**Hand-over after the visit to the equipment rental firm**

They want a floor-standing, three-axis CNC engraving machine to hire out by the month to sign makers, masons and schools. Users change often, nobody reads the manual, and machines come back wet and full of grit. With our dealers' orders we expect 200 a year.

What it must do:
- Engrave wood, stone and ceramic over 400 x 400 mm, on work up to 100 mm high and 30 kg.
- Turn the cutter at 24,000 rpm with 2.2 kW. Their usual cutter has a 6 mm shank.
- Travel at 8 m/min across the work and 3 m/min up and down.
- Hold engraving depth within 0.1 mm over the whole field.
- Take their clamps, which use M6 nuts for 8 mm T-slots (DIN 650).
- Run from a USB computer.

Where it works:
- 230 V single-phase, 32 A industrial socket, 3.2 kW at most.
- No water connection or drain. Stone needs 1 L/min on the cutter, and none of it may reach the floor.
- Eight-hour days, mostly light engraving.
- Uneven workshop floors. Floor space is 1.1 x 1.1 m with everything moving.
- Parked, it must pass a 1.0 m doorway. Their van lift takes 250 kg, so that is the dry limit.
- Work is loaded by hand, so the work surface should be 600 to 800 mm up.

Electrics to IEC 60204-1, with an emergency stop and a key that keeps strangers off. Their fitters want to grease everything without disturbing its alignment.

They will pay about €6,500, so factory cost should stay near €3,800.

We are a medium-sized machine builder: electronics assembly, sheet-metal and machine shops, welding and coating in house. Moulders, forges, extruders, foundries, grinders and the usual catalogue suppliers are within reach.

---

## What the cutter asks of the frame

At 24,000 rpm, 2.2 kW gives 2,200 / (2π × 400) = 0.88 N·m. On a 6 mm cutter that is 0.88 / 0.003 = 293 N. I use 300 N in any direction, plus 30 kg of work accelerated at 2 m/s². These forces are small. Depth within 0.1 mm is the hard part, so stiffness and true guide seats rule the frame.

## Which part moves

| Layout | At 400 x 400 mm | Verdict |
|---|---|---|
| Fixed bridge, moving table | Tray 520 long sweeps 920 | Chosen: both columns stand bolted to the bed |
| Moving bridge, fixed table | Shorter sweep, but columns, beam and head all travel | Loses: a tall mass must be driven without racking across a 488 gap |
| Single column, table moving both ways | Half a 490 table plus 200 travel needs about 445 of overhang | Loses: the arm springs just where depth is measured |

The table's sweep still fits the floor space. The water has to go somewhere, so two 14 L tanks stand in a cabinet under the bed. That also brings the table top to 712 mm. The electrics get their own 190 mm wide box on the cabinet's left side, behind a welded wall. Above the tanks they would sit in the damp.

## Bed, columns and beam

A bed milled from solid aluminium would start as 720 × 600 × 86 mm, or 100 kg of plate. A welded bed needs its ribs fitted, then stress relief, then the same milling. At 200 a year, patterns for grey iron castings are the cheaper way to ribbed boxes, and the cost aim settles it.

Sand casting asks for 1.5° of draft, 3 mm of stock on machined faces and round corners. Bed walls are 8 mm. Rail seats, screw groove and column pads of the bed are cut in one set-up. The beam is an H section, 172 high and 112 deep: its front lips guide the bellows and its back is ribbed.

The cabinet is welded, so it is not flat. The bed therefore stands on four peel shims, thinned until the rail seats show no twist. Four levelling feet take up the floor.

## Three slides from one kit

Each axis has two size 20 rails, four blocks and a 16 x 5 ball screw. Motor bracket, bearing cap, end support and nut housing are the same on all three, which triples their batches and serves the cost aim.

The Z blocks stand 79 mm apart, and the cutter's point is 311 mm below their middle: 300 × 311 / 79 / 2 + 300 / 4 = 665 N a block from a fore-and-aft cut. With the twist of a sideways cut and the head's weight, I estimate up to about 1 kN on a Z or X block, against a rating of 17.8 kN. Size 20 is there for stiffness.

Thrust at a third of the motor's holding torque, with 90 % screw efficiency (moving masses estimated):

| Axis | Needs | Gives |
|---|---|---|
| Y, table, 50 kg with work | 300 + 50 × 2 = 400 N | 1,100 N (3 N·m motor) |
| X, carriage, 26 kg | 300 + 26 × 2 = 352 N | 700 N (1.9 N·m) |
| Z, slide, 11 kg | 300 + 11 × 11.8 = 430 N | 700 N (1.9 N·m) |

Spinning up rotor and screw adds about 320 N on Y, 250 N on X and 200 N on Z. Guide friction comes out of the rest: under 100 N on X and Z, so these must accelerate more gently in the cut. A 10 mm lead would halve the screw speed, but also the thrust: Z would have 350 N and fail. With 5 mm, 8 m/min means 1,600 rpm.

Servos would notice a lost step. On three axes they don't fit the cost aim, so I take open-loop steppers with home switches.

A matched pair of angular contact bearings fixes each screw at the motor end, and the other end floats. Z would sink with the power off: 11 × 9.81 × 0.005 / 2π = 0.09 N·m. Its motor has a 1 N·m brake. Polyurethane rings stop each nut about 5 mm past its travel.

## Keeping water and grit in their place

The T-slot table stands on eight feet in a stainless tray, so water and grit pass beneath it. Screws run through table and tray into the saddle, with a seal at each foot and under each head.

A drain hose on a moving table would wear. Instead a 16 mm bore spout in the tray's floor empties into a gutter on the bed, long enough for the whole travel. Brim-full, it passes 0.6 × 201 mm² × 0.83 m/s = 6 L/min. From the gutter a pipe leads through a strainer to the tank.

Pleated bellows cover both sides of every slide. The longest Y opening is 449 mm including overtravel; 18 pleats open to 468. Whether they keep out a month's wet grit has to be tested.

## Pieces, materials and processes

| Pieces | Material | Process, and what it asks |
|---|---|---|
| Cabinet frame | S235 tube 40 x 40 x 2 | Sawn and welded; square ends |
| Skins, box, covers | DC01, mostly 1.2 and 1.5 | Laser, fold, weld, powder coat; no tooling at 200 a year |
| Bed, columns, beam | Grey iron | Sand-cast, milled |
| Saddle, carriage, Z slide, clamp | 6061-T6 | Milled from plate and bar |
| Bearing caps; other screw supports | 6061-T6 | Turned; milled and bored |
| T-slot table | 6061-T6 | Milled, anodised; top and slots cut last, on finished feet |
| Tray, gutter | Stainless 304, 1.5 | Laser, fold, TIG |
| Bearing sleeves | C45 | Turned, ground to length |

Bought: guides, screws, bearings, motors, couplings, bellows, water-cooled spindle with ER20 collet, radiator with fans, pumps, tanks and the electrical units, except for an interface board of our own (FR4).

## Power, stop circuit and the way to the head

The inverter's current is peaky: 3.2 kW draws about 22 A, hence a 32 A plug and a C25 breaker with a 30 mA residual current trip. Key, stop and start button feed a contactor that holds itself, so nothing restarts alone. The stop cuts inverter, motor supply and pumps, and lets the Z brake close.

Leads and water tubes rise behind the left column, lie on a shelf behind the beam and reach the head through a chain of 95 mm bend radius. A hose arches from the hood to the spindle.

## Building and greasing it

1. Weld and coat cabinet and box; shim and bolt the bed; dowel the columns.
2. Fit Y rails and screw, saddle, bellows, gutter, tray and table.
3. Fit the beam, shimmed parallel to the table, then the X and Z drives. Tighten each nut housing last, beside its bracket.
4. Fit head cover and spindle, and tram the spindle to the table.
5. Wire the backplate on the bench and pass it through the box's door. Screw the radiator into the cabinet, lay cables, slide in the tanks.

Fitters peel back the bellows to reach the nipples. As drawn, the bellows are glued at both ends; before release they need a fastening that reopens, such as hook-and-loop strip. The X nut is greased through a plugged hole in the beam.

## Check against the brief

| Target | Verdict |
|---|---|
| 400 x 400 mm field | Met: ±200 both ways, table 490 x 430 |
| Work 100 mm high | Met: point rises to 121, lowest screw heads under the head at 134 |
| 30 kg | Met: Y needs 400 + 320 = 720 N of its 1,100 N |
| 24,000 rpm, 2.2 kW, 6 mm shank | Met: spindle rated for both, inverter for 2.2 kW at 400 Hz; ER20 takes 6 mm |
| 8 and 3 m/min | To be tested: stepper torque falls with speed |
| Depth within 0.1 mm | To be tested; rail seats held to ±0.035 or better. Column pads (±0.04) and columns (±0.025) can tilt the beam by 0.13, or 0.1 over the field, so it must be shimmed parallel to the table |
| M6 T-nuts; USB | Met: slots 8 wide, 15 x 7 below; USB controller |
| 230 V, 32 A, 3.2 kW | Missed with all at full load: spindle 2.2 + 0.55 lost, pumps 0.08, supplies 0.4 make 3.23 kW, before losses in inverter and supplies. The steppers' true draw must be worked out and, if that isn't enough, a more efficient spindle found |
| 1 L/min, none on the floor | To be tested: the spout passes 6 L/min, but pump flow, strainer and splash are open. The tray's ends lie 2 mm below the table top, so the guard must catch splash too |
| Eight-hour days | To be tested: by the sum below, the spindle's water settles 10 K above the workshop's air in light work |
| Users change, nobody reads the manual | **Missed** until a guard is worked out |
| Uneven floors | Met up to about 19 mm, the thread left in each of four levelling feet |
| 1.1 x 1.1 m | Met: about 1,000 wide with the cable chain at its far right, under 1,000 deep with the table moving |
| 1.0 m doorway | Met: 890 deep, table parked |
| 250 kg dry | About 197 kg estimated; 15 % more still passes; to be weighed |
| Surface at 600 to 800 mm | Met: 712 |
| IEC 60204-1 | To be tested; stop and key fitted |
| Greasing without realignment | Missed as drawn, with the bellows glued; with a fastening that reopens, only bellows and a plug come off |
| €3,800 | Not costed; served by castings, the shared slide kit, open-loop steppers and no chiller |

Weak spots: without a radiator, the spindle's water would grow too hot. About 0.2 kW of heat in light work warms 14 L by 200 × 3,600 / (14 × 4,190) = 12 K an hour, and heavy cutting more than doubles that. So the water returns through a radiator inside the cabinet's right side. Three fans draw air in through the cabinet's open bottom and blow it out through slots. About 150 m³/h can take up 150 / 3,600 × 1,200 = 50 W/K at the very most, and I count on half. With the pump's 40 W, light work then settles at 240 / 25 = 10 K above the workshop's air, and heavy cutting, at about 0.55 kW, at 590 / 25 = 24 K. Before release, the water's temperature over eight hours of heavy cutting must show that this is enough. A stalled stepper loses its place unnoticed until the next homing. That stays open: motors with encoders must be costed, or the rental firm asked whether it can accept this. As drawn, the cutter runs in the open, among pupils and changing users. Before release it needs a guard round cutter and moving table that lets nothing start while it is open and stays locked until both stand still. Still to be worked out are panels that fit the 100 mm or so of floor space left each way, pass the doorway and let 30 kg be loaded by hand, and a lock that can tell when spindle and table have stopped. The verdicts above leave out the guard, so floor space, doorway, weight, power and cost must be checked again with it fitted.

design.py (build123d, millimetres) builds the pieces and their assembly, and ends with product, the parts list, where each made piece names the folder of its shop programs. Its other words: bodies: what moves as one, the first standing still; joins: how the copies of a body hold; joints: a tree, each at 0 in the pose drawn; couples: gears, screws, belts and cables; cables: drawn only; order: each copy with the way it comes from, and how far; show: about six seconds of the product at work; slings: cloth or cord fast to two bodies; carries: the load of its use; yearly: how many are made in a year; spec: the ratings, loads, sizes and flows of such a product; drives: what moves each axis; tools: tool points with their payload; unit: two parts of one bought reducer or screw; tolerances: datums, sizes and fits that matter, by piece. Part 1 of 5:

FILE: design.py
"""CNC engraving machine: a fixed cast gantry and a moving table on a welded cabinet."""
import math
from contextlib import contextmanager
from functools import cache
from typing import NamedTuple

from build123d import *


# ---------------------------------------------------------------- stock and threads
SKIN = 1.5  # sheet of the cabinet, the tray and the chain's shelf
SHEET = 1.2  # sheet of the box and the covers
PLATE = 2  # sheet of the backplate and the bellows plates
STOCK = 3  # left on a casting where it is machined
DRAFT = 1.5  # degrees, on all castings
CAST_R = 3  # fillets of the castings
CAST_CORNER = 6  # upright corners of their pads and pockets
LEAD_IN = 0.5  # chamfer at the mouth of a seat
EDGE_BREAK = 0.3  # on cut edges that a hand meets
PITCH = {3: 0.5, 4: 0.7, 5: 0.8, 6: 1, 8: 1.25, 10: 1.5, 12: 1.75}  # ISO 261 coarse
CORE = {3: 2.5, 4: 3.3, 5: 4.2, 6: 5, 8: 6.8, 10: 8.5, 12: 10.2}
CLEAR = {3: 3.4, 4: 4.5, 5: 5.5, 6: 6.6, 8: 9, 10: 11, 12: 13.5}  # ISO 273 medium
COUNTERBORE = {5: 10, 6: 11, 8: 15, 12: 20}
CLINCH = {3: (4.2, 6.3, 1.5), 4: (5.4, 7.9, 2), 6: (8.7, 11, 4)}  # self-clinching nuts: hole, body, height
RIVET_NUT = (6, 9, 1, 8.7, 4.5)  # M4 with a flat head, as set: hole, head, its height, depth, thread
DOWEL_D, DOWEL_L = 8, 20  # ISO 2338

# ---------------------------------------------------------------- cabinet
FOOT_W, FOOT_D, FOOT_H, FOOT_WALL, FOOT_R = 100, 140, 90, 3, 6
FOOT_X, FOOT_Y = 288, 290  # from the cabinet's middle
FOOT_GAP, FOOT_WINDOW, FOOT_WINDOW_Z = 3, (76, 28, 6), 29  # each hides a levelling foot, which is set and locked through a window in its rear wall
SOLE_T, SOLE_D, SOLE_Z, SOLE_PLAY = 4, 80, 44, 0.2  # the plate inside that carries the levelling foot's nut
CAB_W, CAB_D, CAB_H = 700, 820, 440
CAB_TOP = FOOT_H + CAB_H
HOOD_LIP = 40  # folded down at the rear
TUBE, TUBE_WALL, TUBE_R = 40, 2, 4  # the frame under the skins
FRAME_W, FRAME_D, FRAME_H = CAB_W - 2 * SKIN, CAB_D - 2 * SKIN, CAB_H - 2 * SKIN
PANEL_H = CAB_H - HOOD_LIP - 2  # rear panel
PANEL_SCREWS = (-130, 0, 130)  # up each rear post, from its middle
SIGHT_SLOT, SIGHT_Z = (180, 8), 160  # the water levels show through the rear panel
RATING_W, RATING_H, RATING_T, RATING_AT = 66, 86, 0.6, (-295, 468)
SKIRT_X, SKIRT_H, SKIRT_LIP, SKIRT_L, SKIRT_Y = 326, 45, 24, 750, 429
SKIRT_SCREW = (363, 26)  # from the skirt's middle, and up
NOSE_Y, NOSE_D, NOSE_SIDE, NOSE_H, NOSE_FLAT, NOSE_R = 20, 56, 73, 123, 140, 6  # the gabled front cover
TAIL_Y, TAIL_D = 808, 28  # rear skirt
RISER_AT, RISER_D, RISER_PORT = (-271, 742), 32, 36  # the cables' way through column, bed and cabinet
LEAD_AT, LEAD_PORT = (-75, 760), 25  # the way of the Y motor's, the switch's and the earth lead
SETTER_LEAD_AT, SETTER_PORT, SETTER_HOLE = (246, 470), 16, 12  # in the hood, and in the bed over it
TANK_L, TANK_W, TANK_H, TANK_WALL, TANK_X, TANK_Y = 300, 220, 230, 2.5, (160, -125), 595  # cutting water, spindle water
LOW_BEARERS = 480  # they cross the feet
RUNNER_L, RUNNER_FLAT, RUNNER_UP, RUNNER_PLAY = 370, 25, 20, 2  # the tanks slide on these, up to a stop
RADIATOR_L, RADIATOR_T, RADIATOR_PORT, RADIATOR_AT = 396, 27, 189, (-152, 180)  # its core; its tubes, from its middle; its middle on the right side

# ---------------------------------------------------------------- electrical box
BOX_W = 190
BOX_X = -(CAB_W + BOX_W) / 2
CONTROL_PITCH, CONTROL_Z, CONTROL_HOLE, CONTROL_NOTCH = 60, 342, 22.3, (3.2, 13)  # IEC 60947-5-1 holes
CONTROL_GASKET = 0.8  # under each bezel
PORT_D, PORT_Z = 60, 52  # the computer lead's entry
FAN, FAN_T, FAN_PITCH, FAN_Z = 120, 25, 105, 340  # in the rear wall
EXHAUST_Z, MAINS_Z, MAINS_HOLE = 170, 60, 25.4
DOOR_W, DOOR_H, DOOR_Z, DOOR_LAP = 760, 400, 222, 15
DOOR_GAP, DOOR_SEAL = 2, (10, 3)  # a foam strip all round the lap, squeezed by a third
HOOK_X, HOOK_DEEP, HOOK_DROP, HOOK_PLAY, HOOK_LIFT = 355, 20, 12, 0.4, 20
STIFFENER_FLAT, STIFFENER_LIP, STIFFENER_Z = 15, 10, (20, 312)  # over the sill
LOCK_Z, LOCK_HOLE, LOCK_FLAT = 380, 19.2, 16.2
WALL_PORT = (748, 300, 50)  # from the cabinet into the box: y, z, diameter
BACK_W, BACK_H, BACK_Y, BACK_GAP = 640, 360, 400, 12  # backplate
BACK_POSTS = [(x, y) for x in (-305, 305) for y in (-165, 165)]
# places on the backplate, x toward the front
INVERTER_AT, INVERTER_EARS = (-235, 85), (84, 160)
MOTOR_SUPPLY_AT, MOTOR_SUPPLY_HOLES = (-65, 110), (150, 50)
LOGIC_SUPPLY_AT, LOGIC_SUPPLY_HOLES = (135, 110), (0, 55)
CONTROLLER_AT, CONTROLLER_EARS = (245, 95), (92, 0)
FILTER_AT, FILTER_EARS = (-270, -95), (0, 95)
DIN_AT, DIN_L, DIN_EARS = (-120, -95), 220, (200, 0)
DRIVER_AT, DRIVER_EARS = {"Y": (15, -95), "X": (70, -95), "Z": (125, -95)}, (0, 130)
BOARD_AT, BOARD_W, BOARD_H, BOARD_T, BOARD_HOLES, BOARD_GAP = (235, -85), 130, 90, 1.6, (120, 80), 10
BOARD_PLUGS = {"X switch": (-50, 34), "Y switch": (-36, 34), "Z switch": (-22, 34), "Setter": (-7, 34), "Flow switch": (7, 34), "Controller": (42, 34),
               "Supply": (-46, -34), "Fan": (-32, -34), "Brake": (-19, -34), "Contactor": (-4, -34), "Start button": (12, -34), "Emergency stop": (28, -34), "Key switch": (45, -34)}
EARTH_AT, EARTH_BAR_AT, EARTH_BAR_EARS = (-270, -168), (-120, -160), (126, 0)
CABINET_STUD, BOX_STUD, DOOR_STUD = (700, 110), (-420, 560), (-320, -130)  # earth studs: y and z; x and y; from the door's middle
PLUG_AT, PLUG_D, PLUG_L = (-40, 790), 64, 150  # the mains plug lies under the cabinet

# ---------------------------------------------------------------- what the three slides share
RAIL_W, RAIL_H, RAIL_WAIST, RAIL_PITCH, RAIL_SINK = 20, 17.5, 14.6, 60, 8.5  # size 20 profile rail
BLOCK_L, BLOCK_STEEL, BLOCK_W, BLOCK_TOP, BLOCK_GAP, BLOCK_HOLES, BLOCK_THREAD = 77.5, 50.5, 44, 30, 4.6, (36, 32), 6
BLOCK_GRIP = 14.5  # metal under the heads of the block screws
SCREW_D, SCREW_LEAD, SCREW_DROP, SCREW_H = 16, 5, 4, 30  # the axis lies SCREW_DROP under the rail seats, SCREW_H over the groove
JOURNAL_D, JOURNAL_L, JOURNAL_THREAD, DRIVE_D, DRIVE_L, TAIL_JOURNAL = 12, 36, 14, 10, 15, 11
NUT_D, NUT_L, NUT_FLANGE, NUT_FLANGE_T, NUT_FLATS, NUT_PCD = 28, 50, 48, 10, 40, 38  # DIN 69051 form B
NUT_ANGLES = (0, 45, 135, 180, 225, 315)
NUT_PORT, BLOCK_PORT_Z = 7.5, 23.5  # the depth of the M6 grease port in the flange's flat; the height of a block's nipple
GROOVE_W, GROOVE_Z = 60.1, -SCREW_DROP - SCREW_H  # lines up bracket and support
CHANNEL_W = 76
SUPPORT_W, SUPPORT_GRIP = 60, 15
FIXED_BEARING, FLOATING_BEARING = (12, 28, 8, 17.1), (10, 26, 8, 15.1)  # 7001 and 6000: bore, outside, width, inner ring
SLEEVE_D, SLEEVE_L = 16, 4
BRACKET_FRONT, BRACKET_WALL, BRACKET_WINDOW, BRACKET_REAR, BRACKET_TOP = 1, 23, 66, 75, 28.5  # behind the screw's shoulder
WINDOW_W, WINDOW_R, SHOULDER_D = 32, 7, 24
BRACKET_SCREWS, BRACKET_GAUGE = (28, 48), 46
CAP_D, CAP_T, CAP_SPIGOT, CAP_PCD, CAP_PLAY = 50, 5, 3.8, 39, 0.05
SUPPORT_L, SUPPORT_TOP, SUPPORT_GAUGE, SUPPORT_BOSS, SUPPORT_WALL = 20, 20, 44, 32, 3
HOUSING_L, HOUSING_W, HOUSING_UNDER, HOUSING_SCREWS = 40, 54, 22, (24, 40)
LOCK_NUT_D, LOCK_NUT_L = 22, 8
COUPLING_D, COUPLING_HUB, COUPLING_JAW, COUPLING_AT = 25, 11, 8, 37
MOTOR_S, MOTOR_PITCH, MOTOR_PILOT, MOTOR_FLANGE, MOTOR_REAR, MOTOR_SHAFT, MOTOR_SHAFT_L = 56.4, 47.14, 38.1, 5, 14, 8, 21  # NEMA 23
BRAKE_D, BRAKE_L = 54, 34
BUFFER_D, BUFFER_BORE, BUFFER_L = 29, 18, 14  # rings round the screw, which the nut meets about 5 past each end of its travel
SWITCH_L, SWITCH_S, SWITCH_HOLES = 36, 18, (14, 25)  # square inductive switch; its holes from the sensing face. Each target passes 2 before it and covers it up to the buffer
PLEAT, PLEAT_SPARE, CLOTH = 17, 8, 0.6  # depth of the folds; cloth that a pleat keeps in hand when it is fully open

TABLE_Y, BED_SEAT = 440, 618  # middle of the Y rails
BEAM_SEAT, BEAM_Z = 628, 938  # middle of the X rails
HEAD_X, HEAD_SEAT, HEAD_Z = 52, 540, 1074  # middle of the Z rails


class Slide(NamedTuple):
    """One axis. Its frame lies in the rail seats, midway along the rails, with x pointing away from the motor."""

    frame: Location
    rail: float
    gauge: float
    blocks: float  # from block to block along a rail
    shoulder: float  # where the ball thread begins
    thread: float
    nut: float  # from the middle of the blocks to the nut housing
    flange: int  # the side of the housing on which the nut's flange lies: 1 brings its grease nipple to the slide's edge
    travel: tuple
    pose: float
    motor: float
    stop: tuple = ()  # a second support that only carries a buffer, where the bracket lies beyond the bellows


SLIDES = {
    "Y": Slide(Plane((0, TABLE_Y, BED_SEAT), (0, -1, 0), (0, 0, 1)).location, 660, 300, 150, -160, 500, 85, 1, (-200, 200), 15, 112),
    "X": Slide(Plane((0, BEAM_SEAT, BEAM_Z), (1, 0, 0), (0, -1, 0)).location, 600, 100, 84, -330, 575, 0, -1, (-200, 200), HEAD_X, 76, (-259,)),
    "Z": Slide(Plane((HEAD_X, HEAD_SEAT, HEAD_Z), (0, 0, -1), (0, -1, 0)).location, 310, 108, 79, -67, 220, 48, 1, (-70, 50), 0, 76),
}

# ---------------------------------------------------------------- bed, in the frame of Y
BED_SHIM = (13, 30, 2)  # the bed stands on four of these, peeled until its rail seats show no twist
BED_L, BED_W, BED_FOOT, BED_SHELF = 720, 600, CAB_TOP + BED_SHIM[2] - BED_SEAT, -20
BED_PAD = -5  # the columns stand on raised pads, which a face mill can run out over
BED_WALL, BED_RIB, BED_RIB_X, BED_FLOOR, BED_PAD_T = 8, 5, 80, 8, 23  # a rib thickens from its edge to the wall at its root
BED_RAIL_RIB, BED_END, BED_WINDOW_Y = (139, 164), 358, (50, 132)
BED_BOLTS, BED_BOSS, BED_BOLT_SINK = (600, 364), 30, 13  # under the bellows
PAD_X, PAD_Y = (-348, -71), (243, 297)
BED_TOOLING = (400, 380)  # hold the casting on the mill's plate
Y_SWITCH, Y_TARGET, TARGET_D, TARGET_L = (-106, -88), (100, -100), 20, 25
BED_EARTH = (-127, -68)
END_PLATE_W, END_PLATE_Z, END_PLATE_SCREW = 400, (-16, 46), -9
Y_PLEATS = 18
SETTER_AT = (40, 272)  # where the loose tool setter is parked, on the shelf

# ---------------------------------------------------------------- saddle, tray and table
SADDLE_L, SADDLE_W, SADDLE_T, SADDLE_R = 230, 400, 25, 3
SADDLE_WINDOW, SADDLE_WINDOW_Y = (160, 58, 12), 96
APRON_L, APRON_H, APRON_SCREWS = 224, 66, 140
TRAY_L, TRAY_W, TRAY_H, TRAY_RIM, TRAY_SILL, TRAY_AHEAD = 520, 474, 94, 15, 37, 25
DRAIN_Y, DRAIN_Z, DRAIN_HOLE = 170, 14, 13.4  # for G1/4
DRAIN_SEAL = (14, 18, 1.5)  # DIN 7603
SPOUT_AT, SPOUT_L, PIPE_D, PIPE_WALL = (-110, 221), 45, 20, 2  # the tray empties through its floor
GUTTER_Y, GUTTER_L, GUTTER_W, GUTTER_H, GUTTER_DRY = 222, 480, 32, 25, 20  # on the bed, under the spout's whole travel; its screws lie beyond its end walls
PIPE_AT, PIPE_L, PIPE_PORT = (GUTTER_Y, 640), 215, LEAD_PORT  # from the gutter down to the tank's strainer
TRAY_SEAL, TRAY_SEAL_SINK = (7, 2), 1.6  # an O-ring in each of the table's feet, squeezed by a fifth
TABLE_L, TABLE_W, TABLE_H = 490, 430, 37.5
TABLE_DECK, TABLE_WALL, TABLE_SLOT_RIB, TABLE_CLEAR, TABLE_R = 6.5, 6, 25, 9, 10  # water and grit pass under its ribs
TABLE_FOOT, TABLE_FOOT_X, TABLE_FOOT_Y, TABLE_SINK, HEAD_SEAL = 18, 75, (58, 150), 9, (6.2, 10, 1)  # eight feet, each with a screw on a DIN 7603 ring
SLOT_PITCH, SLOT_W, SLOT_NECK, SLOT_HEAD, SLOT_HEAD_H = 100, 8, 9, 15, 7  # DIN 650 size 8
SLOT_POCKET, SLOT_POCKET_X = (32, 16, 4), -224  # lets the T-nuts in, behind the working field

# ---------------------------------------------------------------- columns
COLUMN_X, COLUMN_Y, COLUMN_T = 298, 512, 54
COLUMN_H, COLUMN_D, COLUMN_KNEE, COLUMN_SHOULDER, HEEL_L, HEEL_H, HEEL_TIP = 239, 200, 157, 88, 275, 35, 6
COLUMN_WALL, COLUMN_FLANGE, COLUMN_SEAT = 8, 20, 11  # the pocket on the inner side
FOOT_BOLTS, FOOT_DOWELS = (32, 80, 128, 172), (56, 150)
TOP_BOLTS, TOP_DOWEL = [(x, z) for x in (133, 171) for z in (22, 42)], (152, 32)

# ---------------------------------------------------------------- beam, in the frame of X
BEAM_L, BEAM_H, BEAM_FRONT, BEAM_BACK, BEAM_LIP, BEAM_WINDOW = 684, 172, 40, -72, 9, 644
BEAM_PARTING, BEAM_WEB, BEAM_RIBS, BEAM_BOSS = -38, 12, (0, 120, 222), 28
TONGUE_END, TONGUE_W, TONGUE_Z = -408, 90, (-46, -22)  # carries the motor bracket
X_SWITCH, X_TARGET = (-263, 33), (41, -58)
X_PLEATS = 18
GREASE_X, GREASE_PORT = 60, 12  # the X nut is greased from behind, through this plugged hole
COVER_LEFT, COVER_RIGHT, COVER_H, COVER_CORNER, COVER_R = 168, 56, 176, 18, 6
COVER_SCREW = (10, 58)  # from the cover's open end, and from its middle
VENTS, VENT_PITCH, VENT_L, VENT_W = 5, 22, 44, 7
COVER_PORT = (149, 0, 16)
SHELF_L, SHELF_D, SHELF_LIP, SHELF_SCREWS = 560, 100, 20, (-225, -75, 75, 225)
SHELF_X = 40
CHAIN_Y, CHAIN_R, CHAIN_H, CHAIN_W, CHAIN_LINK, CHAIN_CHEEK = 760, 95, 26, 66, 30, 5
CHAIN_BEND, CHAIN_FIXED, CHAIN_END, CHAIN_SCREWS = 238, 58, 30, 40

# ---------------------------------------------------------------- head, in the frame of Z
CARRIAGE_X, CARRIAGE_W, CARRIAGE_BACK = (-175, 224), 188, -45
CARRIAGE_PAD, CARRIAGE_CHANNEL = (146, 170), 70
LEDGE_W, LEDGE_H, LEDGE_GAP = 8, 4, 60  # rests on the lower X blocks, and so sets Z square to X
CARRIAGE_POCKET = (-160, 24, 40, 80, -21, 10)  # from, to, inner, outer, floor, radius
SIDE_SCREWS, SIDE_SCREW_Z = (-93, 215), -17
Z_PLATE_W, Z_PLATE_Z, Z_PLATE_NOTCH, Z_PLATE_SCREW = 184, (-37, 50), (68, 29), (78, -12)
Z_PLEATS = (7, 10)
SLIDE_L, SLIDE_W, SLIDE_T, SLIDE_R = 157, 172, 20, 2
CLAMP_DROP, CLAMP_L, CLAMP_W, CLAMP_AXIS, CLAMP_FRONT, CLAMP_GAP, CLAMP_R = 108, 72, 120, 75, 123, 1, 4
CLAMP_BASE_L, CLAMP_BASE_W, CLAMP_BASE_T = 151, 130, 20
CLAMP_BOLTS, CLAMP_BOLT_GAUGE, CLAMP_SCREWS = (-94, -59), 100, (35, 98)
FLAG_X, FLAG_TOP, FLAG_H, FLAG_L, FLAG_T, FLAG_PITCH, FLAG_STEP = -76.5, 11, 40, 48, 3, 11, 13
VALVE_AT, VALVE_EARS = (-28, 40), 24
HOOD_FRONT, HOOD_BOTTOM, HOOD_Z = 472, 848, 1183
HOOD_D, HOOD_H, HOOD_BROW, HOOD_SLOPE, HOOD_LEG, HOOD_FLANGE, HOOD_R = 334, 149, (40, 24), (76, 78), 113, 12, 3
HOOD_FLOOR, HOOD_PORT = 128, (-58, 44, 60)  # where the floor begins; the cables' opening
LID_D, LID_PLAY, LID_STRIP, LID_SCREWS = 150, 0.4, (24, 16), 120  # the hood's front lifts off the Z motor, and the cables stay
TONGUE_H, TONGUE_EAR = 15, (8, 14)  # the lid's ears hook behind the legs' folded edges
HOSE_AT, HOSE_HOLE, HOSE_D = (-25, 228), 32.4, 26
Z_SWITCH = (0, -75)
SPINDLE_D, SPINDLE_L, SPINDLE_Z = 80, 213, 828
TOOL_TIP, TOOL_L = -65, 45  # the point comes down to 1 above the table
SPINDLE_BEARINGS = ((25, 47, 12), (15, 32, 9))  # 7005 and 7002
COLLET_NUT_D, COLLET_THREAD, TOOL_D = 34, 25, 6  # ER20, DIN 6499

UP, DOWN, LEFT, RIGHT, FRONT, REAR = (0, 0, 1), (0, 0, -1), (-1, 0, 0), (1, 0, 0), (0, -1, 0), (0, 1, 0)
ON_FLOOR = (Align.CENTER, Align.CENTER, Align.MIN)


# ================================================================ features
class Holes(NamedTuple):
    """Holes of one kind (tap, clear, ream, plain) that enter at points and run along way."""

    kind: str
    size: float
    points: list
    way: tuple
    depth: float
    through: bool = True
    sink: float = 0

    @property
    def pilot(self):
        """Diameter and full depth of the drilled hole."""
        d = {"tap": CORE.get(self.size), "clear": CLEAR.get(self.size), "ream": self.size - 0.2, "plain": self.size}[self.kind]
        return d, self.depth + (0 if self.through else math.ceil(3 * PITCH[self.size]) if self.kind == "tap" else 2)


def grid(along, across, z, x=0, y=0):
    """The corners of a rectangle; two points if one side is 0."""
    return [(x + i * along / 2, y + j * across / 2, z) for i in ((-1, 1) if along else (0,)) for j in ((-1, 1) if across else (0,))]


def facing(point, way):
    """A place at point whose z points along way."""
    return Plane(point, x_dir=(0, 1, 0) if way[0] else (1, 0, 0), z_dir=way).location


def turned(*profile):
    """A solid of revolution about z from (diameter, z) corners."""
    with BuildPart() as solid:
        with BuildSketch(Plane.XZ):
            Polygon(*[(d / 2, z) for d, z in profile], align=None)
        revolve(axis=Axis.Z)
    return solid.part


def drill(*rows):
    """Cuts rows of holes into the part that is being built."""
    for row in rows:
        d, deep = row.pilot
        full = d if row.kind == "clear" else row.size
        mouth = [(COUNTERBORE[row.size], 0), (COUNTERBORE[row.size], row.sink), (full, row.sink)] if row.sink else [(full, 0)]
        mouth = [(full + 2 * LEAD_IN, 0), (full, LEAD_IN)] if row.kind == "ream" else mouth
        point = deep + d / 2 / math.tan(math.radians(59))
        floor = [(full, deep), (0, deep)] if row.through else [(full, row.depth), (d, row.depth), (d, deep), (0, point)]
        cutter = turned((0, 0), *mouth, *floor)
        with Locations(*[facing(p, row.way) for p in row.points]):
            add(cutter, mode=Mode.SUBTRACT)


def brick(x, y, z, mode=Mode.ADD):
    """A box between two values on each axis."""
    with Locations((sum(x) / 2, sum(y) / 2, sum(z) / 2)):
        Box(abs(x[1] - x[0]), abs(y[1] - y[0]), abs(z[1] - z[0]), mode=mode)


def peg(points, way, d, length, mode=Mode.ADD):
    """Cylinders that stand on points and reach along way."""
    with Locations(*[facing(p, way) for p in points]):
        Cylinder(d / 2, length, align=ON_FLOOR, mode=mode)


def about(size, middle=0):
    return middle - size / 2, middle + size / 2


def round_off(sketch, corners, radius):
    """Rounds the corners that lie nearest the given points, in the sketch that is being built."""
    fillet([sketch.vertices().sort_by_distance((x, y, 0))[0] for x, y in corners], radius)


def folded(path, thick, radius=None):
    """The section of a folded sheet that lies to the left of path; radius is the inner one."""
    radius = radius or thick
    runs = [(Vector(*b) - Vector(*a)).normalized() for a, b in zip(path, path[1:])]
    pairs = list(zip([runs[0], *runs], [*runs, runs[-1]]))
    shifts = [Vector(0, 0, 1).cross(a + b) * (thick / (1 + a.dot(b))) for a, b in pairs]
    back = [(x + s.X, y + s.Y) for (x, y), s in zip(path, shifts)]
    with BuildSketch() as section:
        Polygon(*path, *back[::-1], align=None)
        for near, far, (a, b) in list(zip(path, back, pairs))[1:-1]:
            outer, inner = (near, far) if a.cross(b).Z > 0 else (far, near)
            round_off(section, [inner], radius)
            round_off(section, [outer], radius + thick)
    return section.sketch


def break_edges(sheet, thick, size):
    """Chamfers the cut edges on both sides of the sheet that is being built; size 0 leaves it as the laser cuts it."""
    if size:
        rims = [face for face in sheet.faces() if face.area < thick * sum(edge.length for edge in face.edges()) / 2]
        edges = [edge for face in rims for edge in face.edges()]
        chamfer([edge for edge in edges if abs(edge.length - thick) > 0.01 and not edge.is_closed], size)  # round holes lie under a screw, nut, gland or grommet


def drafted(x, y, base, tip, corner=CAST_CORNER, edge=CAST_R):
    """A pad or pocket of a casting: it narrows from z = base to z = tip, and its tip's edges are round."""
    with BuildPart() as lump:
        with BuildSketch(Plane.XY.offset(base)):
            with Locations((sum(x) / 2, sum(y) / 2)):
                RectangleRounded(abs(x[1] - x[0]), abs(y[1] - y[0]), corner)
        extrude(amount=tip - base, taper=DRAFT)
        if edge:
            fillet(lump.edges().group_by(Axis.Z)[-1 if tip > base else 0], edge)
    return lump.part


def lean(height):
    return abs(height) * math.tan(math.radians(DRAFT))


# ================================================================ cabinet
def tube(length, w=TUBE, h=TUBE, wall=TUBE_WALL, r=TUBE_R):
    """A sawn hollow section along z, about its middle."""
    with BuildPart() as bar:
        with BuildSketch():
            RectangleRounded(w, h, r)
            RectangleRounded(w - 2 * wall, h - 2 * wall, r - wall, mode=Mode.SUBTRACT)
        extrude(amount=length / 2, both=True)
    return bar.part


CROSS_RAIL_L, SIDE_RAIL_L, BEARER_L, POST_L = FRAME_W, FRAME_D - 2 * TUBE, FRAME_W - 2 * TUBE, FRAME_H - 2 * TUBE
POST_HOLES = Holes("plain", RIVET_NUT[0], [(0, TUBE / 2, z) for z in PANEL_SCREWS], FRONT, TUBE_WALL)
BED_PAD_HOLE = Holes("tap", 12, [(0, 0, TUBE / 2)], DOWN, TUBE)
FOOT_L = FOOT_H + SKIN - FOOT_GAP
FOOT_WINDOW_AT = FOOT_WINDOW_Z - FOOT_GAP - FOOT_L / 2
TANK_STOP = (min(TANK_X) - TANK_W / 2 - RUNNER_PLAY - SKIN, max(TANK_X) + TANK_W / 2 + RUNNER_PLAY + SKIN)


@cache
def make_cross_rail():
    return tube(CROSS_RAIL_L)


@cache
def make_bearer():
    return tube(BEARER_L)


@cache
def make_side_rail():
    return tube(SIDE_RAIL_L)


@cache
def make_post():
    with BuildPart() as post:
        add(tube(POST_L))
        drill(POST_HOLES)
    return post.part


@cache
def make_bed_pad():
    with BuildPart() as pad:
        Box(TUBE, TUBE, TUBE)
        drill(BED_PAD_HOLE)
    return pad.part


@cache
def make_foot():
    with BuildPart() as foot:
        add(tube(FOOT_L, FOOT_W, FOOT_D, FOOT_WALL, FOOT_R))
        with BuildSketch(Plane.XZ.offset(-FOOT_D / 2)), Locations((0, FOOT_WINDOW_AT)):
            RectangleRounded(*FOOT_WINDOW)
        extrude(amount=FOOT_WALL, mode=Mode.SUBTRACT)
    return foot.part


@cache
def make_sole():
    with BuildPart() as sole:
        with BuildSketch():
            RectangleRounded(FOOT_W - 2 * (FOOT_WALL + SOLE_PLAY), SOLE_D, FOOT_R - FOOT_WALL)
            Circle(CLEAR[12] / 2, mode=Mode.SUBTRACT)
        extrude(amount=SOLE_T)
    return sole.part


def runner(length, edge):
    """An angle along y; its heel lies at the origin and its flat leg toward +x."""
    with BuildPart() as angle:
        extrude(Plane.XZ * folded([(0, RUNNER_UP), (0, 0), (RUNNER_FLAT, 0)], SKIN), amount=length / 2, both=True)
        break_edges(angle, SKIN, edge)
    return angle.part


@cache
def make_tank_runner(edge=EDGE_BREAK):
    return runner(RUNNER_L, edge)


@cache
def make_tank_stop(edge=EDGE_BREAK):
    return runner(TANK_STOP[1] - TANK_STOP[0], edge)


@cache
def make_cabinet_hood(edge=EDGE_BREAK):
    """Front and top in one sheet; the origin is the middle of the front's lower edge."""
    section = folded([(CAB_D, CAB_H - HOOD_LIP), (CAB_D, CAB_H), (0, CAB_H), (0, 0)], SKIN)
    with BuildPart() as hood:
        extrude(Plane.YZ * section, amount=CAB_W / 2, both=True)
        peg(grid(BED_BOLTS[1], BED_BOLTS[0], CAB_H, y=TABLE_Y), DOWN, CLEAR[12] + 2, SKIN, Mode.SUBTRACT)
        for at, d in ((RISER_AT, RISER_PORT), (LEAD_AT, LEAD_PORT), (PIPE_AT, PIPE_PORT), (SETTER_LEAD_AT, SETTER_PORT)):
            peg([(*at, CAB_H)], DOWN, d, SKIN, Mode.SUBTRACT)
        break_edges(hood, SKIN, edge)
    return hood.part


def cabinet_side(edge, holes=(), vents=()):
    """The origin is the middle of the lower edge, x toward the rear."""
    with BuildPart() as side:
        with BuildSketch() as flat:
            Rectangle(FRAME_D, CAB_H - SKIN, align=(Align.CENTER, Align.MIN))
            fillet(flat.vertices().group_by(Axis.Y)[-1], SKIN)
            for x, y, d in holes:
                with Locations((x, y)):
                    Circle(d / 2, mode=Mode.SUBTRACT)
            for at in vents:
                with Locations(at), GridLocations(0, 8, 1, 13):
                    SlotOverall(88, 5, mode=Mode.SUBTRACT)  # too narrow for a finger
        extrude(amount=SKIN)
        break_edges(side, SKIN, edge)
    return side.part


BACK_NUTS = [(BACK_Y - CAB_D / 2 - x, CAB_H / 2 + y) for x, y in BACK_POSTS]


@cache
def make_cabinet_left_side(edge=EDGE_BREAK):
    port = (WALL_PORT[0] - CAB_D / 2, WALL_PORT[1] - FOOT_H, WALL_PORT[2])
    return cabinet_side(edge, [port, *[(x, z, CLINCH[6][0]) for x, z in BACK_NUTS]])


RADIATOR_SCREWS = grid(2 * FAN + FAN_PITCH, FAN_PITCH, SKIN, *RADIATOR_AT)


@cache
def make_cabinet_right_side(edge=EDGE_BREAK):
    vents = [(RADIATOR_AT[0] + k * FAN, RADIATOR_AT[1]) for k in (-1, 0, 1)]
    return cabinet_side(edge, [(x, y, CLEAR[4]) for x, y, _ in RADIATOR_SCREWS], vents)


PANEL_HOLES = Holes("clear", 5, [(x, CAB_H / 2 + z, 0) for x in about(FRAME_W - TUBE) for z in PANEL_SCREWS], UP, SHEET)


@cache
def make_rear_panel(edge=EDGE_BREAK):
    with BuildPart() as panel:
        with BuildSketch():
            RectangleRounded(FRAME_W - 1, PANEL_H, 2, align=(Align.CENTER, Align.MIN))
            with Locations(*[(-x, SIGHT_Z) for x in TANK_X]):
                SlotOverall(*SIGHT_SLOT, rotation=90, mode=Mode.SUBTRACT)
            with Locations((0, PANEL_H / 2)), GridLocations(110, 16, 2, 6):
                SlotOverall(90, 6, mode=Mode.SUBTRACT)  # airs the tanks
        extrude(amount=SHEET)
        drill(PANEL_HOLES)
        break_edges(panel, SHEET, edge)
    return panel.part


@cache
def make_rating_plate():
    with BuildPart() as plate:
        with BuildSketch():
            RectangleRounded(RATING_W, RATING_H, 2)
        extrude(amount=RATING_T)
    return plate.part


@cache
def make_side_skirt(edge=EDGE_BREAK):
    section = folded([(0, 0), (0, SKIRT_H), (-SKIRT_LIP, SKIRT_H)], SHEET)
    with BuildPart() as skirt:
        extrude(Plane.XZ * section, amount=SKIRT_L / 2, both=True)
        peg(grid(0, 2 * SKIRT_SCREW[0], SKIRT_SCREW[1]), LEFT, CLINCH[4][0], SHEET, Mode.SUBTRACT)
        break_edges(skirt, SHEET, edge)
    return skirt.part


NOSE_X = SKIRT_X + SHEET
NOSE_PATH = [(NOSE_X, 0), (NOSE_X, NOSE_SIDE), (NOSE_FLAT, NOSE_H), (-NOSE_FLAT, NOSE_H), (-NOSE_X, NOSE_SIDE), (-NOSE_X, 0)]


@cache
def make_front_cover_face(edge=EDGE_BREAK):
    with BuildPart() as face:
        with BuildSketch() as flat:
            Polygon(*NOSE_PATH, align=None)
            round_off(flat, NOSE_PATH[1:-1], NOSE_R + SHEET)
        extrude(amount=SHEET)
        break_edges(face, SHEET, edge)
    return face.part


@cache
def make_front_cover_band(edge=EDGE_BREAK):
    screw = NOSE_Y + SHEET - (SKIRT_Y - SKIRT_SCREW[0])
    with BuildPart() as band:
        extrude(folded(NOSE_PATH, SHEET, NOSE_R), amount=SHEET - NOSE_D)
        peg([(-NOSE_X, SKIRT_SCREW[1], screw)], RIGHT, CLEAR[5], 2 * NOSE_X, Mode.SUBTRACT)
        break_edges(band, SHEET, edge)
    return band.part


@cache
def make_rear_skirt(edge=EDGE_BREAK):
    section = folded([(NOSE_X, -TAIL_D), (NOSE_X, 0), (-NOSE_X, 0), (-NOSE_X, -TAIL_D)], SHEET)
    with BuildPart() as skirt:
        extrude(section, amount=SKIRT_H)
        peg([(-NOSE_X, SKIRT_Y + SKIRT_SCREW[0] - TAIL_Y, SKIRT_SCREW[1])], RIGHT, CLEAR[5], 2 * NOSE_X, Mode.SUBTRACT)
        break_edges(skirt, SHEET, edge)
    return skirt.part


# ================================================================ electrical box
BOX_DEEP = BOX_W - SHEET
CONTROLS = [(k * CONTROL_PITCH, 0, CONTROL_Z) for k in (-1, 0, 1)]
FAN_SCREWS = [(x, CAB_D, FAN_Z + z) for x, z, _ in grid(FAN_PITCH, FAN_PITCH, 0)]


@cache
def make_box_shell(edge=EDGE_BREAK):
    """Front, top and rear; the origin is the middle of the front's lower edge."""
    section = folded([(CAB_D, 0), (CAB_D, CAB_H), (0, CAB_H), (0, 0)], SHEET)
    with BuildPart() as shell:
        extrude(Plane.YZ.offset(BOX_W / 2) * section, amount=-BOX_DEEP)
        peg(CONTROLS, REAR, CONTROL_HOLE, SHEET, Mode.SUBTRACT)
        for x, _, z in CONTROLS[:2]:  # notches for the lugs of key switch and start button
            brick(about(CONTROL_NOTCH[0], x), (0, SHEET), (z, z + CONTROL_NOTCH[1]), Mode.SUBTRACT)
        peg([(0, 0, PORT_Z)], REAR, PORT_D, SHEET, Mode.SUBTRACT)
        peg([(0, CAB_D, MAINS_Z)], FRONT, MAINS_HOLE, SHEET, Mode.SUBTRACT)
        peg(FAN_SCREWS, FRONT, CLEAR[4], SHEET, Mode.SUBTRACT)
        with BuildSketch(Plane.XZ.offset(-CAB_D)):
            with Locations((0, FAN_Z), (0, EXHAUST_Z)), GridLocations(0, 10, 1, 9):
                SlotOverall(88, 5)  # too narrow for a finger
        extrude(amount=SHEET, mode=Mode.SUBTRACT)
        break_edges(shell, SHEET, edge)
    return shell.part


@cache
def make_box_face(edge=EDGE_BREAK):
    with BuildPart() as face:
        with BuildSketch() as flat:
            Rectangle(CAB_D, CAB_H, align=(Align.CENTER, Align.MIN))
            fillet(flat.vertices().group_by(Axis.Y)[-1], 2 * SHEET)
            with Locations((0, DOOR_Z)):
                RectangleRounded(DOOR_W - 2 * DOOR_LAP, DOOR_H - 2 * DOOR_LAP, 1, mode=Mode.SUBTRACT)
        extrude(amount=SHEET)
        break_edges(face, SHEET, edge)
    return face.part


@cache
def make_box_floor():
    with BuildPart() as floor:
        Box(BOX_DEEP, CAB_D - 2 * SHEET, SHEET, align=ON_FLOOR)
    return floor.part


@cache
def make_door(edge=EDGE_BREAK):
    with BuildPart() as door:
        with BuildSketch():
            RectangleRounded(DOOR_W, DOOR_H, 4)
        extrude(amount=SHEET)
        with BuildSketch(), Locations((0, LOCK_Z - DOOR_Z)):
            Circle(LOCK_HOLE / 2)
            Rectangle(LOCK_FLAT, LOCK_HOLE + 1, mode=Mode.INTERSECT)
        extrude(amount=SHEET, mode=Mode.SUBTRACT)
        break_edges(door, SHEET, edge)
    return door.part


@cache
def make_door_hook():
    """Stands edgewise behind each side of the door; its slot takes sill and seal, so the unlocked door can't tip out until it is lifted."""
    slot, top = DOOR_GAP + SHEET + HOOK_PLAY, DOOR_H - 2 * DOOR_LAP - HOOK_LIFT
    outline = [(0, 0), (slot, 0), (slot, 4 - HOOK_DROP), (slot + 3, -HOOK_DROP), (HOOK_DEEP, -HOOK_DROP), (HOOK_DEEP, top), (0, top)]
    with BuildPart() as hook:
        with BuildSketch() as flat:
            Polygon(*outline, align=None)
            round_off(flat, outline[4:6], 5)
        extrude(amount=PLATE / 2, both=True)
    return hook.part


@cache
def make_door_stiffener():
    section = folded([(0, STIFFENER_FLAT), (0, 0), (HOOK_DEEP - SHEET, 0), (HOOK_DEEP - SHEET, -STIFFENER_LIP)], SHEET)
    with BuildPart() as stiffener:
        extrude(Plane.XZ * section, amount=HOOK_X - PLATE / 2, both=True)
    return stiffener.part


def ears(at, pattern, z=PLATE):
    return grid(*pattern, z, *at)


EARS = {"Inverter": ears(INVERTER_AT, INVERTER_EARS), "Controller": ears(CONTROLLER_AT, CONTROLLER_EARS), "Filter": ears(FILTER_AT, FILTER_EARS),
        "Rail": ears(DIN_AT, DIN_EARS), "Drivers": [p for at in DRIVER_AT.values() for p in ears(at, DRIVER_EARS)], "Earth": [(*EARTH_AT, PLATE)],
        "Earth bar": ears(EARTH_BAR_AT, EARTH_BAR_EARS)}
BACKPLATE_NUTS = {4: [p for points in EARS.values() for p in points], 3: ears(BOARD_AT, BOARD_HOLES)}
BACKPLATE_HOLES = [
    Holes("clear", 6, [(x, y, PLATE) for x, y in BACK_POSTS], DOWN, PLATE),
    Holes("clear", 4, ears(MOTOR_SUPPLY_AT, MOTOR_SUPPLY_HOLES, 0), UP, PLATE),
    Holes("clear", 3, ears(LOGIC_SUPPLY_AT, LOGIC_SUPPLY_HOLES, 0), UP, PLATE),
]


@cache
def make_backplate():
    with BuildPart() as plate:
        with BuildSketch():
            RectangleRounded(BACK_W, BACK_H, 5)
        extrude(amount=PLATE)
        drill(*BACKPLATE_HOLES)
        for d, points in BACKPLATE_NUTS.items():
            peg(points, DOWN, CLINCH[d][0], PLATE, Mode.SUBTRACT)
    return plate.part


BOARD_R, BOARD_HOLE = 2, 3.2


@cache
def make_interface_board():
    with BuildPart() as board:
        with BuildSketch():
            RectangleRounded(BOARD_W, BOARD_H, BOARD_R)
            with GridLocations(*BOARD_HOLES, 2, 2):
                Circle(BOARD_HOLE / 2, mode=Mode.SUBTRACT)
        extrude(amount=BOARD_T)
    return board.part


# ================================================================ holes that every slide has
def rail_holes(slide):
    count = int(slide.rail // RAIL_PITCH)
    return [(k - (count - 1) / 2) * RAIL_PITCH for k in range(count)]


def support_x(slide):
    return slide.shoulder + slide.thread + FLOATING_BEARING[2] / 2


def base_holes(slide, floor, web=None):
    """For the rails, and for bracket and supports; floor is the metal under the groove, web that under the rails if their holes run through."""
    rails = [(x, y, 0) for y in about(slide.gauge) for x in rail_holes(slide)]
    bracket = [(slide.shoulder - x, y, GROOVE_Z) for x in BRACKET_SCREWS for y in about(BRACKET_GAUGE)]
    supports = [(x, y, GROOVE_Z) for x in (*slide.stop, support_x(slide)) for y in about(SUPPORT_GAUGE)]
    return [Holes("tap", 5, rails, DOWN, web or 13, bool(web)), Holes("tap", 5, bracket + supports, DOWN, floor)]


def block_points(slide, z):
    return [p for x, y, _ in grid(slide.blocks, slide.gauge, 0) for p in grid(*BLOCK_HOLES, z, x, y)]


def sunk(points, thick):
    return Holes("clear", 5, points, DOWN, thick, sink=thick - BLOCK_GRIP)


def plate_holes(slide, thick):
    """For the blocks and the nut housing, in a plate that lies on the blocks."""
    return [sunk(block_points(slide, thick), thick), sunk(grid(*HOUSING_SCREWS, thick, slide.nut), thick)]


def cut_seats(slide, x, inner):
    """Mills the groove, and the rail seats with a shoulder outside each rail."""
    brick(x, about(GROOVE_W), (GROOVE_Z, GROOVE_Z + 2 * STOCK), Mode.SUBTRACT)
    for side in (-1, 1):
        brick(x, (side * inner, side * (slide.gauge + RAIL_W) / 2), (0, 2 * STOCK), Mode.SUBTRACT)


# ================================================================ screw supports, about the screw's axis
BEARINGS_END = SLEEVE_L + 2 * FIXED_BEARING[2]
CAP_POINTS = [(CAP_PCD / 2 * math.cos(math.radians(a)), CAP_PCD / 2 * math.sin(math.radians(a))) for a in range(45, 360, 90)]
NUT_POINTS = [(NUT_PCD / 2 * math.cos(math.radians(a)), NUT_PCD / 2 * math.sin(math.radians(a))) for a in NUT_ANGLES]
PILOT_BORE = MOTOR_PILOT + 0.1
BRACKET_H, SUPPORT_FOOT, HOUSING_TOP = SCREW_H + BRACKET_TOP, SUPPORT_GRIP - SCREW_H, SCREW_DROP + BLOCK_TOP
BRACKET_HOLES = [
    Holes("clear", 5, [(-x, y, BRACKET_TOP) for x in BRACKET_SCREWS for y in about(BRACKET_GAUGE)], DOWN, BRACKET_H, sink=BRACKET_H - SUPPORT_GRIP),
    Holes("tap", 4, [(-BRACKET_FRONT, y, z) for y, z in CAP_POINTS], LEFT, 10, False),
    Holes("tap", 5, [(-BRACKET_REAR, y, z) for y, z, _ in grid(MOTOR_PITCH, MOTOR_PITCH, 0)], RIGHT, 13, False),
]
CAP_HOLES = Holes("clear", 4, [(x, y, CAP_T) for x, y in CAP_POINTS], DOWN, CAP_T)
SUPPORT_HOLES = Holes("clear", 5, grid(0, SUPPORT_GAUGE, SUPPORT_FOOT), DOWN, SUPPORT_GRIP)
HOUSING_HOLES = [
    Holes("tap", 5, grid(*HOUSING_SCREWS, HOUSING_TOP), DOWN, 12, False),
    Holes("tap", 5, [(-HOUSING_L / 2, y, z) for y, z in NUT_POINTS], RIGHT, 12, False),
]


def bore(point, way, d, depth):
    """A seat with a lead-in at its mouth."""
    cutter = turned((0, 0), (d + 2 * LEAD_IN, 0), (d, LEAD_IN), (d, depth), (0, depth))
    with Locations(facing(point, way)):
        add(cutter, mode=Mode.SUBTRACT)


@cache
def make_motor_bracket():
    with BuildPart() as bracket:
        brick((-BRACKET_REAR, -BRACKET_FRONT), about(SUPPORT_W), (-SCREW_H, BRACKET_TOP))
        with BuildSketch(Plane.XY.offset(BRACKET_TOP)):  # opens the lock nut and the coupling to their tools
            with Locations((-(BRACKET_WALL + BRACKET_WINDOW) / 2, 0)):
                RectangleRounded(BRACKET_WINDOW - BRACKET_WALL, WINDOW_W, WINDOW_R)
        extrude(amount=-BRACKET_TOP - WINDOW_W / 2, mode=Mode.SUBTRACT)
        bore((-BRACKET_FRONT, 0, 0), LEFT, FIXED_BEARING[1], BEARINGS_END - BRACKET_FRONT)
        peg([(-BRACKET_FRONT, 0, 0)], LEFT, SHOULDER_D, BRACKET_WALL + WINDOW_R, Mode.SUBTRACT)
        bore((-BRACKET_REAR, 0, 0), RIGHT, PILOT_BORE, BRACKET_REAR - BRACKET_WINDOW + WINDOW_R)
        drill(*BRACKET_HOLES)
    return bracket.part


CAP_SPIGOT_D = FIXED_BEARING[1] - CAP_PLAY


@cache
def make_bearing_cap():
    """Its spigot presses the outer rings; its flange stays clear of the bracket, and carries a buffer."""
    with BuildPart() as cap:
        Cylinder(CAP_D / 2, CAP_T, align=ON_FLOOR)
        chamfer(cap.edges().sort_by(Axis.Z)[-1], LEAD_IN)
        peg([(0, 0, 0)], DOWN, CAP_SPIGOT_D, CAP_SPIGOT)
        chamfer(cap.edges().sort_by(Axis.Z)[0], 0.3)
        Hole(BUFFER_BORE / 2)
        peg([(0, 0, 0)], DOWN, SHOULDER_D, CAP_SPIGOT, Mode.SUBTRACT)
        drill(CAP_HOLES)
    return cap.part


SLEEVE_BORE = JOURNAL_D + 0.1


@cache
def make_bearing_sleeve():
    with BuildPart() as sleeve:
        Cylinder(SLEEVE_D / 2, SLEEVE_L, align=ON_FLOOR)
        Hole(SLEEVE_BORE / 2)
    return sleeve.part


@cache
def make_end_support():
    """The blocks pass beside its boss; its wall carries a buffer, and behind that the bearing floats."""
    with BuildPart() as support:
        brick(about(SUPPORT_L), about(SUPPORT_W), (-SCREW_H, SUPPORT_FOOT))
        brick(about(SUPPORT_L), about(SUPPORT_BOSS), (SUPPORT_FOOT, SUPPORT_TOP))
        bore((SUPPORT_L / 2, 0, 0), LEFT, FLOATING_BEARING[1], SUPPORT_L - SUPPORT_WALL)
        peg([(-SUPPORT_L / 2, 0, 0)], RIGHT, BUFFER_BORE, SUPPORT_WALL, Mode.SUBTRACT)
        drill(SUPPORT_HOLES)
    return support.part


@cache
def make_nut_housing():
    with BuildPart() as housing:
        brick(about(HOUSING_L), about(HOUSING_W), (-HOUSING_UNDER, HOUSING_TOP))
        bore((-HOUSING_L / 2, 0, 0), RIGHT, NUT_D, HOUSING_L)
        drill(*HOUSING_HOLES)
    return housing.part


# ================================================================ bed
def on_bed(along, inward, side):
    """A point of a column's foot, in the bed's frame."""
    return TABLE_Y - COLUMN_Y - along, side * (COLUMN_X - inward), BED_PAD


SWITCH_PAD = (BED_EARTH[0] - 8, Y_SWITCH[0] + SWITCH_S / 2 + 4), (Y_SWITCH[1] - 1, Y_SWITCH[1] + SWITCH_L + 2)
GUTTER_X = TRAY_AHEAD + SPOUT_AT[0]
BED_HOLES = {
    "columns": Holes("tap", 10, [on_bed(x, COLUMN_T / 2, side) for side in (-1, 1) for x in FOOT_BOLTS], DOWN, BED_PAD_T),
    "dowels": Holes("ream", DOWEL_D, [on_bed(x, COLUMN_T / 2, side) for side in (-1, 1) for x in FOOT_DOWELS], DOWN, DOWEL_L / 2 + 1, False),
    "riser": Holes("plain", RISER_D, [(TABLE_Y - RISER_AT[1], RISER_AT[0], BED_PAD)], DOWN, BED_PAD_T),
    "pipe": Holes("plain", PIPE_PORT, [(TABLE_Y - PIPE_AT[1], PIPE_AT[0], BED_SHELF)], DOWN, BED_WALL),
    "setter": Holes("plain", SETTER_HOLE, [(TABLE_Y - SETTER_LEAD_AT[1], SETTER_LEAD_AT[0], BED_SHELF)], DOWN, BED_WALL),
    "gutter": Holes("tap", 4, grid(GUTTER_L - GUTTER_DRY, 0, BED_SHELF, GUTTER_X, GUTTER_Y), DOWN, BED_WALL),
    "tooling": Holes("clear", 6, grid(*BED_TOOLING, BED_SHELF), DOWN, BED_WALL),
    "switch": Holes("tap", 3, [(Y_SWITCH[0], Y_SWITCH[1] + y, 0) for y in SWITCH_HOLES], DOWN, 9, False),
    "earth": Holes("tap", 4, [(*BED_EARTH, 0)], DOWN, 9, False),
    "cabinet": Holes("clear", 12, grid(*BED_BOLTS, BED_SHELF), DOWN, BED_SHELF - BED_FOOT, sink=BED_BOLT_SINK),
    "front": Holes("tap", 5, grid(0, SLIDES["Y"].gauge, END_PLATE_SCREW, BED_END), LEFT, 16, False),
    "rear": Holes("tap", 5, grid(0, SLIDES["Y"].gauge, END_PLATE_SCREW, -BED_END), RIGHT, 16, False),
}
BED_BASE_HOLES = base_holes(SLIDES["Y"], BED_FLOOR)

@cache
def bed_casting():
    """An open-bottomed ribbed box, as it leaves the sand."""
    bottom, ceiling, floor = BED_FOOT - STOCK, BED_SHELF - BED_WALL, GROOVE_Z + STOCK
    (rib_in, rib_out), rail, channel = BED_RAIL_RIB, SLIDES["Y"].gauge / 2, CHANNEL_W / 2
    rise = lean(STOCK - BED_SHELF)
    half = [(channel, floor), (channel + lean(BED_SHELF - floor), BED_SHELF), (rib_in - rise, BED_SHELF), (rib_in, STOCK), (rib_out, STOCK), (rib_out + rise, BED_SHELF)]
    side = [(BED_W / 2 - lean(BED_SHELF - bottom), BED_SHELF), (BED_W / 2, bottom)]
    with BuildPart() as bed:
        with BuildSketch(Plane.YZ) as section:
            Polygon(*[(-y, z) for y, z in half + side], *(half + side)[::-1], align=None)
            round_off(section, [(s * y, z) for y, z in [*half[:3], half[5], side[0]] for s in (-1, 1)], CAST_R)
        extrude(amount=BED_L / 2 + 10, both=True)
        add(drafted(about(BED_L + 2 * lean(bottom) + 2), about(BED_W + 20), bottom, 2 * STOCK, edge=0), mode=Mode.INTERSECT)
        for s in (-1, 1):
            add(drafted(PAD_X, (s * PAD_Y[0], s * PAD_Y[1]), BED_SHELF - CAST_R, BED_PAD + STOCK, edge=0))
        add(drafted(*SWITCH_PAD, BED_SHELF - CAST_R, STOCK, edge=0))
        end, outer = BED_L / 2 - BED_WALL + 3, BED_W / 2 - BED_WALL
        bays = [(-end, -BED_RIB_X - BED_RIB / 2), about(2 * BED_RIB_X - BED_RIB), (BED_RIB_X + BED_RIB / 2, end)]
        for x in bays:
            add(drafted((x[0] + 0.5, x[1] - 0.5), about(rail), bottom, GROOVE_Z - BED_FLOOR), mode=Mode.SUBTRACT)
            for s in (-1, 1):
                add(drafted(x, (s * (channel + BED_WALL), s * (rail - BED_RIB / 2)), bottom, ceiling), mode=Mode.SUBTRACT)
                add(drafted(x, (s * (rail + BED_RIB / 2), s * outer), bottom, ceiling), mode=Mode.SUBTRACT)
                window = (x[0] + 8, (SWITCH_PAD[0][0] if s < 0 and x == bays[0] else x[1]) - 8)  # under the bellows
                add(drafted(window, [s * y for y in BED_WINDOW_Y], ceiling - 1, BED_SHELF + 1, corner=12, edge=0), mode=Mode.SUBTRACT)
        root = BED_BOSS + 2 * lean(ceiling - bottom)
        boss = turned((0, bottom), (BED_BOSS, bottom), (root, ceiling - CAST_R), (root + 2 * CAST_R, ceiling), (0, ceiling))
        with Locations(*grid(*BED_BOLTS, 0)):
            add(boss)
    return bed.part


@cache
def make_bed():
    wide = about(BED_W + 20)
    with BuildPart() as bed:
        add(bed_casting())
        brick(about(BED_L + 20), wide, (BED_FOOT - 2 * STOCK, BED_FOOT), Mode.SUBTRACT)
        cut_seats(SLIDES["Y"], about(BED_L + 20), BED_RAIL_RIB[0] - STOCK)
        brick(*SWITCH_PAD, (0, 2 * STOCK), Mode.SUBTRACT)
        for s in (-1, 1):
            brick(PAD_X, (s * PAD_Y[0], s * PAD_Y[1]), (BED_PAD, BED_PAD + 2 * STOCK), Mode.SUBTRACT)
            brick((s * BED_END, s * BED_L), about(END_PLATE_W), (END_PLATE_Z[0] - 1, 2 * STOCK), Mode.SUBTRACT)
        drill(*BED_BASE_HOLES, *BED_HOLES.values())
    return bed.part


END_PLATE_HOLES = Holes("clear", 5, grid(SLIDES["Y"].gauge, 0, PLATE, y=END_PLATE_SCREW), DOWN, PLATE)


@cache
def make_y_bellows_plate(edge=EDGE_BREAK):
    with BuildPart() as plate:
        with BuildSketch():
            with Locations((0, sum(END_PLATE_Z) / 2)):
                RectangleRounded(END_PLATE_W, END_PLATE_Z[1] - END_PLATE_Z[0], 2)
        extrude(amount=PLATE)
        drill(END_PLATE_HOLES)
        break_edges(plate, PLATE, edge)
    return plate.part


# ================================================================ columns: x toward the rear, y up, z from the outer side inward
COLUMN_HOLES = {
    "foot": Holes("clear", 10, [(x, 0, COLUMN_T / 2) for x in FOOT_BOLTS], REAR, COLUMN_FLANGE),
    "foot dowels": Holes("ream", DOWEL_D, [(FOOT_DOWELS[0], 0, COLUMN_T / 2)], REAR, DOWEL_L / 2 + 1, False),
    "riser": Holes("plain", RISER_D, [(RISER_AT[1] - COLUMN_Y, 0, COLUMN_X + RISER_AT[0])], REAR, HEEL_H),
    "top": Holes("clear", 10, [(x, COLUMN_H, z) for x, z in TOP_BOLTS], FRONT, COLUMN_FLANGE),
    "top dowel": Holes("ream", DOWEL_D, [(TOP_DOWEL[0], COLUMN_H, TOP_DOWEL[1])], FRONT, DOWEL_L / 2 + 1, False),
}
SEAT_R, DOWEL_SLOT = 7, (12, 12)  # the second dowel only keeps the column from turning: its slot's length and depth
COLUMN_SEATS = [((FOOT_BOLTS[0] - 16, FOOT_BOLTS[-1] + 16), (COLUMN_FLANGE, COLUMN_FLANGE + 20)),
                ((TOP_BOLTS[0][0] - 16, TOP_BOLTS[-1][0] + 16), (COLUMN_H - COLUMN_FLANGE - 20, COLUMN_H - COLUMN_FLANGE))]


COLUMN_SLOPE = COLUMN_SHOULDER / (COLUMN_H - COLUMN_KNEE)


@cache
def column_room():
    """The cored pocket on the inner side."""
    low, wall = COLUMN_FLANGE + STOCK, COLUMN_WALL
    knee, high = COLUMN_KNEE - wall / 2, COLUMN_H - low
    pocket = [(wall, low), (COLUMN_D - wall, low), (COLUMN_D - wall, high), (wall + (high - knee) * COLUMN_SLOPE, high), (wall, knee)]
    with BuildPart() as room:
        with BuildSketch(Plane.XY.offset(COLUMN_T)) as mouth:
            Polygon(*pocket, align=None)
            fillet(mouth.vertices(), 8)
        extrude(amount=wall - COLUMN_T, taper=DRAFT)
        fillet(room.edges().group_by(Axis.Z)[0], CAST_R)
    return room.part


@cache
def column_casting():
    top = COLUMN_H + STOCK
    outline = [(0, -STOCK), (HEEL_L, -STOCK), (HEEL_L, HEEL_TIP), (COLUMN_D, HEEL_H), (COLUMN_D, top), (COLUMN_SHOULDER + STOCK * COLUMN_SLOPE, top), (0, COLUMN_KNEE)]
    with BuildPart() as column:
        with BuildSketch(Plane.XY.offset(COLUMN_T)) as side:
            Polygon(*outline, align=None)
            round_off(side, [outline[k] for k in (2, 3, 6)], 2 * CAST_R)
        extrude(amount=-COLUMN_T, taper=DRAFT)
        add(column_room(), mode=Mode.SUBTRACT)
    return column.part


@cache
def make_left_column():
    with BuildPart() as column:
        add(column_casting())
        for y in ((-2 * STOCK, 0), (COLUMN_H, COLUMN_H + 2 * STOCK)):
            brick((-STOCK, HEEL_L + STOCK), y, (-STOCK, COLUMN_T + STOCK), Mode.SUBTRACT)
        with BuildSketch(Plane.XY.offset(COLUMN_T)):  # seats for the bolts' heads
            for x, y in COLUMN_SEATS:
                with Locations((sum(x) / 2, sum(y) / 2)):
                    RectangleRounded(x[1] - x[0], y[1] - y[0], SEAT_R)
        extrude(amount=COLUMN_SEAT - COLUMN_T, mode=Mode.SUBTRACT)
        with BuildSketch(Plane.XZ), Locations((FOOT_DOWELS[1], COLUMN_T / 2)):
            SlotOverall(DOWEL_SLOT[0], DOWEL_D)
        extrude(amount=-DOWEL_SLOT[1], mode=Mode.SUBTRACT)
        drill(*COLUMN_HOLES.values())
    return column.part


@cache
def make_right_column():
    with BuildPart() as column:
        add(make_left_column())
        mirror(about=Plane.XY, mode=Mode.REPLACE)
    return column.part


# ================================================================ beam
def under_beam(along, inward, side):
    """A point of a column's top, in the beam's frame."""
    return side * (COLUMN_X - inward), -BEAM_H / 2, BEAM_SEAT - COLUMN_Y - along


SHELF_SCREW_Y = (BEAM_H - BEAM_LIP) / 2 - 0.5
BEAM_HOLES = {
    "columns": Holes("tap", 10, [under_beam(*p, side) for side in (-1, 1) for p in TOP_BOLTS], REAR, 17, False),
    "dowel": Holes("ream", DOWEL_D, [under_beam(*TOP_DOWEL, -1)], REAR, DOWEL_L / 2 + 1, False),
    "grease": Holes("plain", GREASE_PORT, [(GREASE_X, 0, GROOVE_Z)], DOWN, BED_FLOOR),
    "covers": Holes("tap", 4, grid(BEAM_WINDOW + 2 * COVER_SCREW[0], 2 * COVER_SCREW[1], BEAM_FRONT), DOWN, 9, False),
    "switch": Holes("tap", 3, [(X_SWITCH[0], BEAM_H / 2, X_SWITCH[1] - z) for z in SWITCH_HOLES], FRONT, BEAM_LIP + 0.5),
    "shelf": Holes("tap", 4, [(SHELF_X + x, SHELF_SCREW_Y, BEAM_BACK) for x in SHELF_SCREWS], UP, 9, False),
}
BEAM_SLOT = under_beam(*TOP_DOWEL, 1)  # the right dowel only sets X square to Y: along the beam it is free
BEAM_BASE_HOLES = base_holes(SLIDES["X"], GROOVE_Z - TONGUE_Z[0], BEAM_WEB)
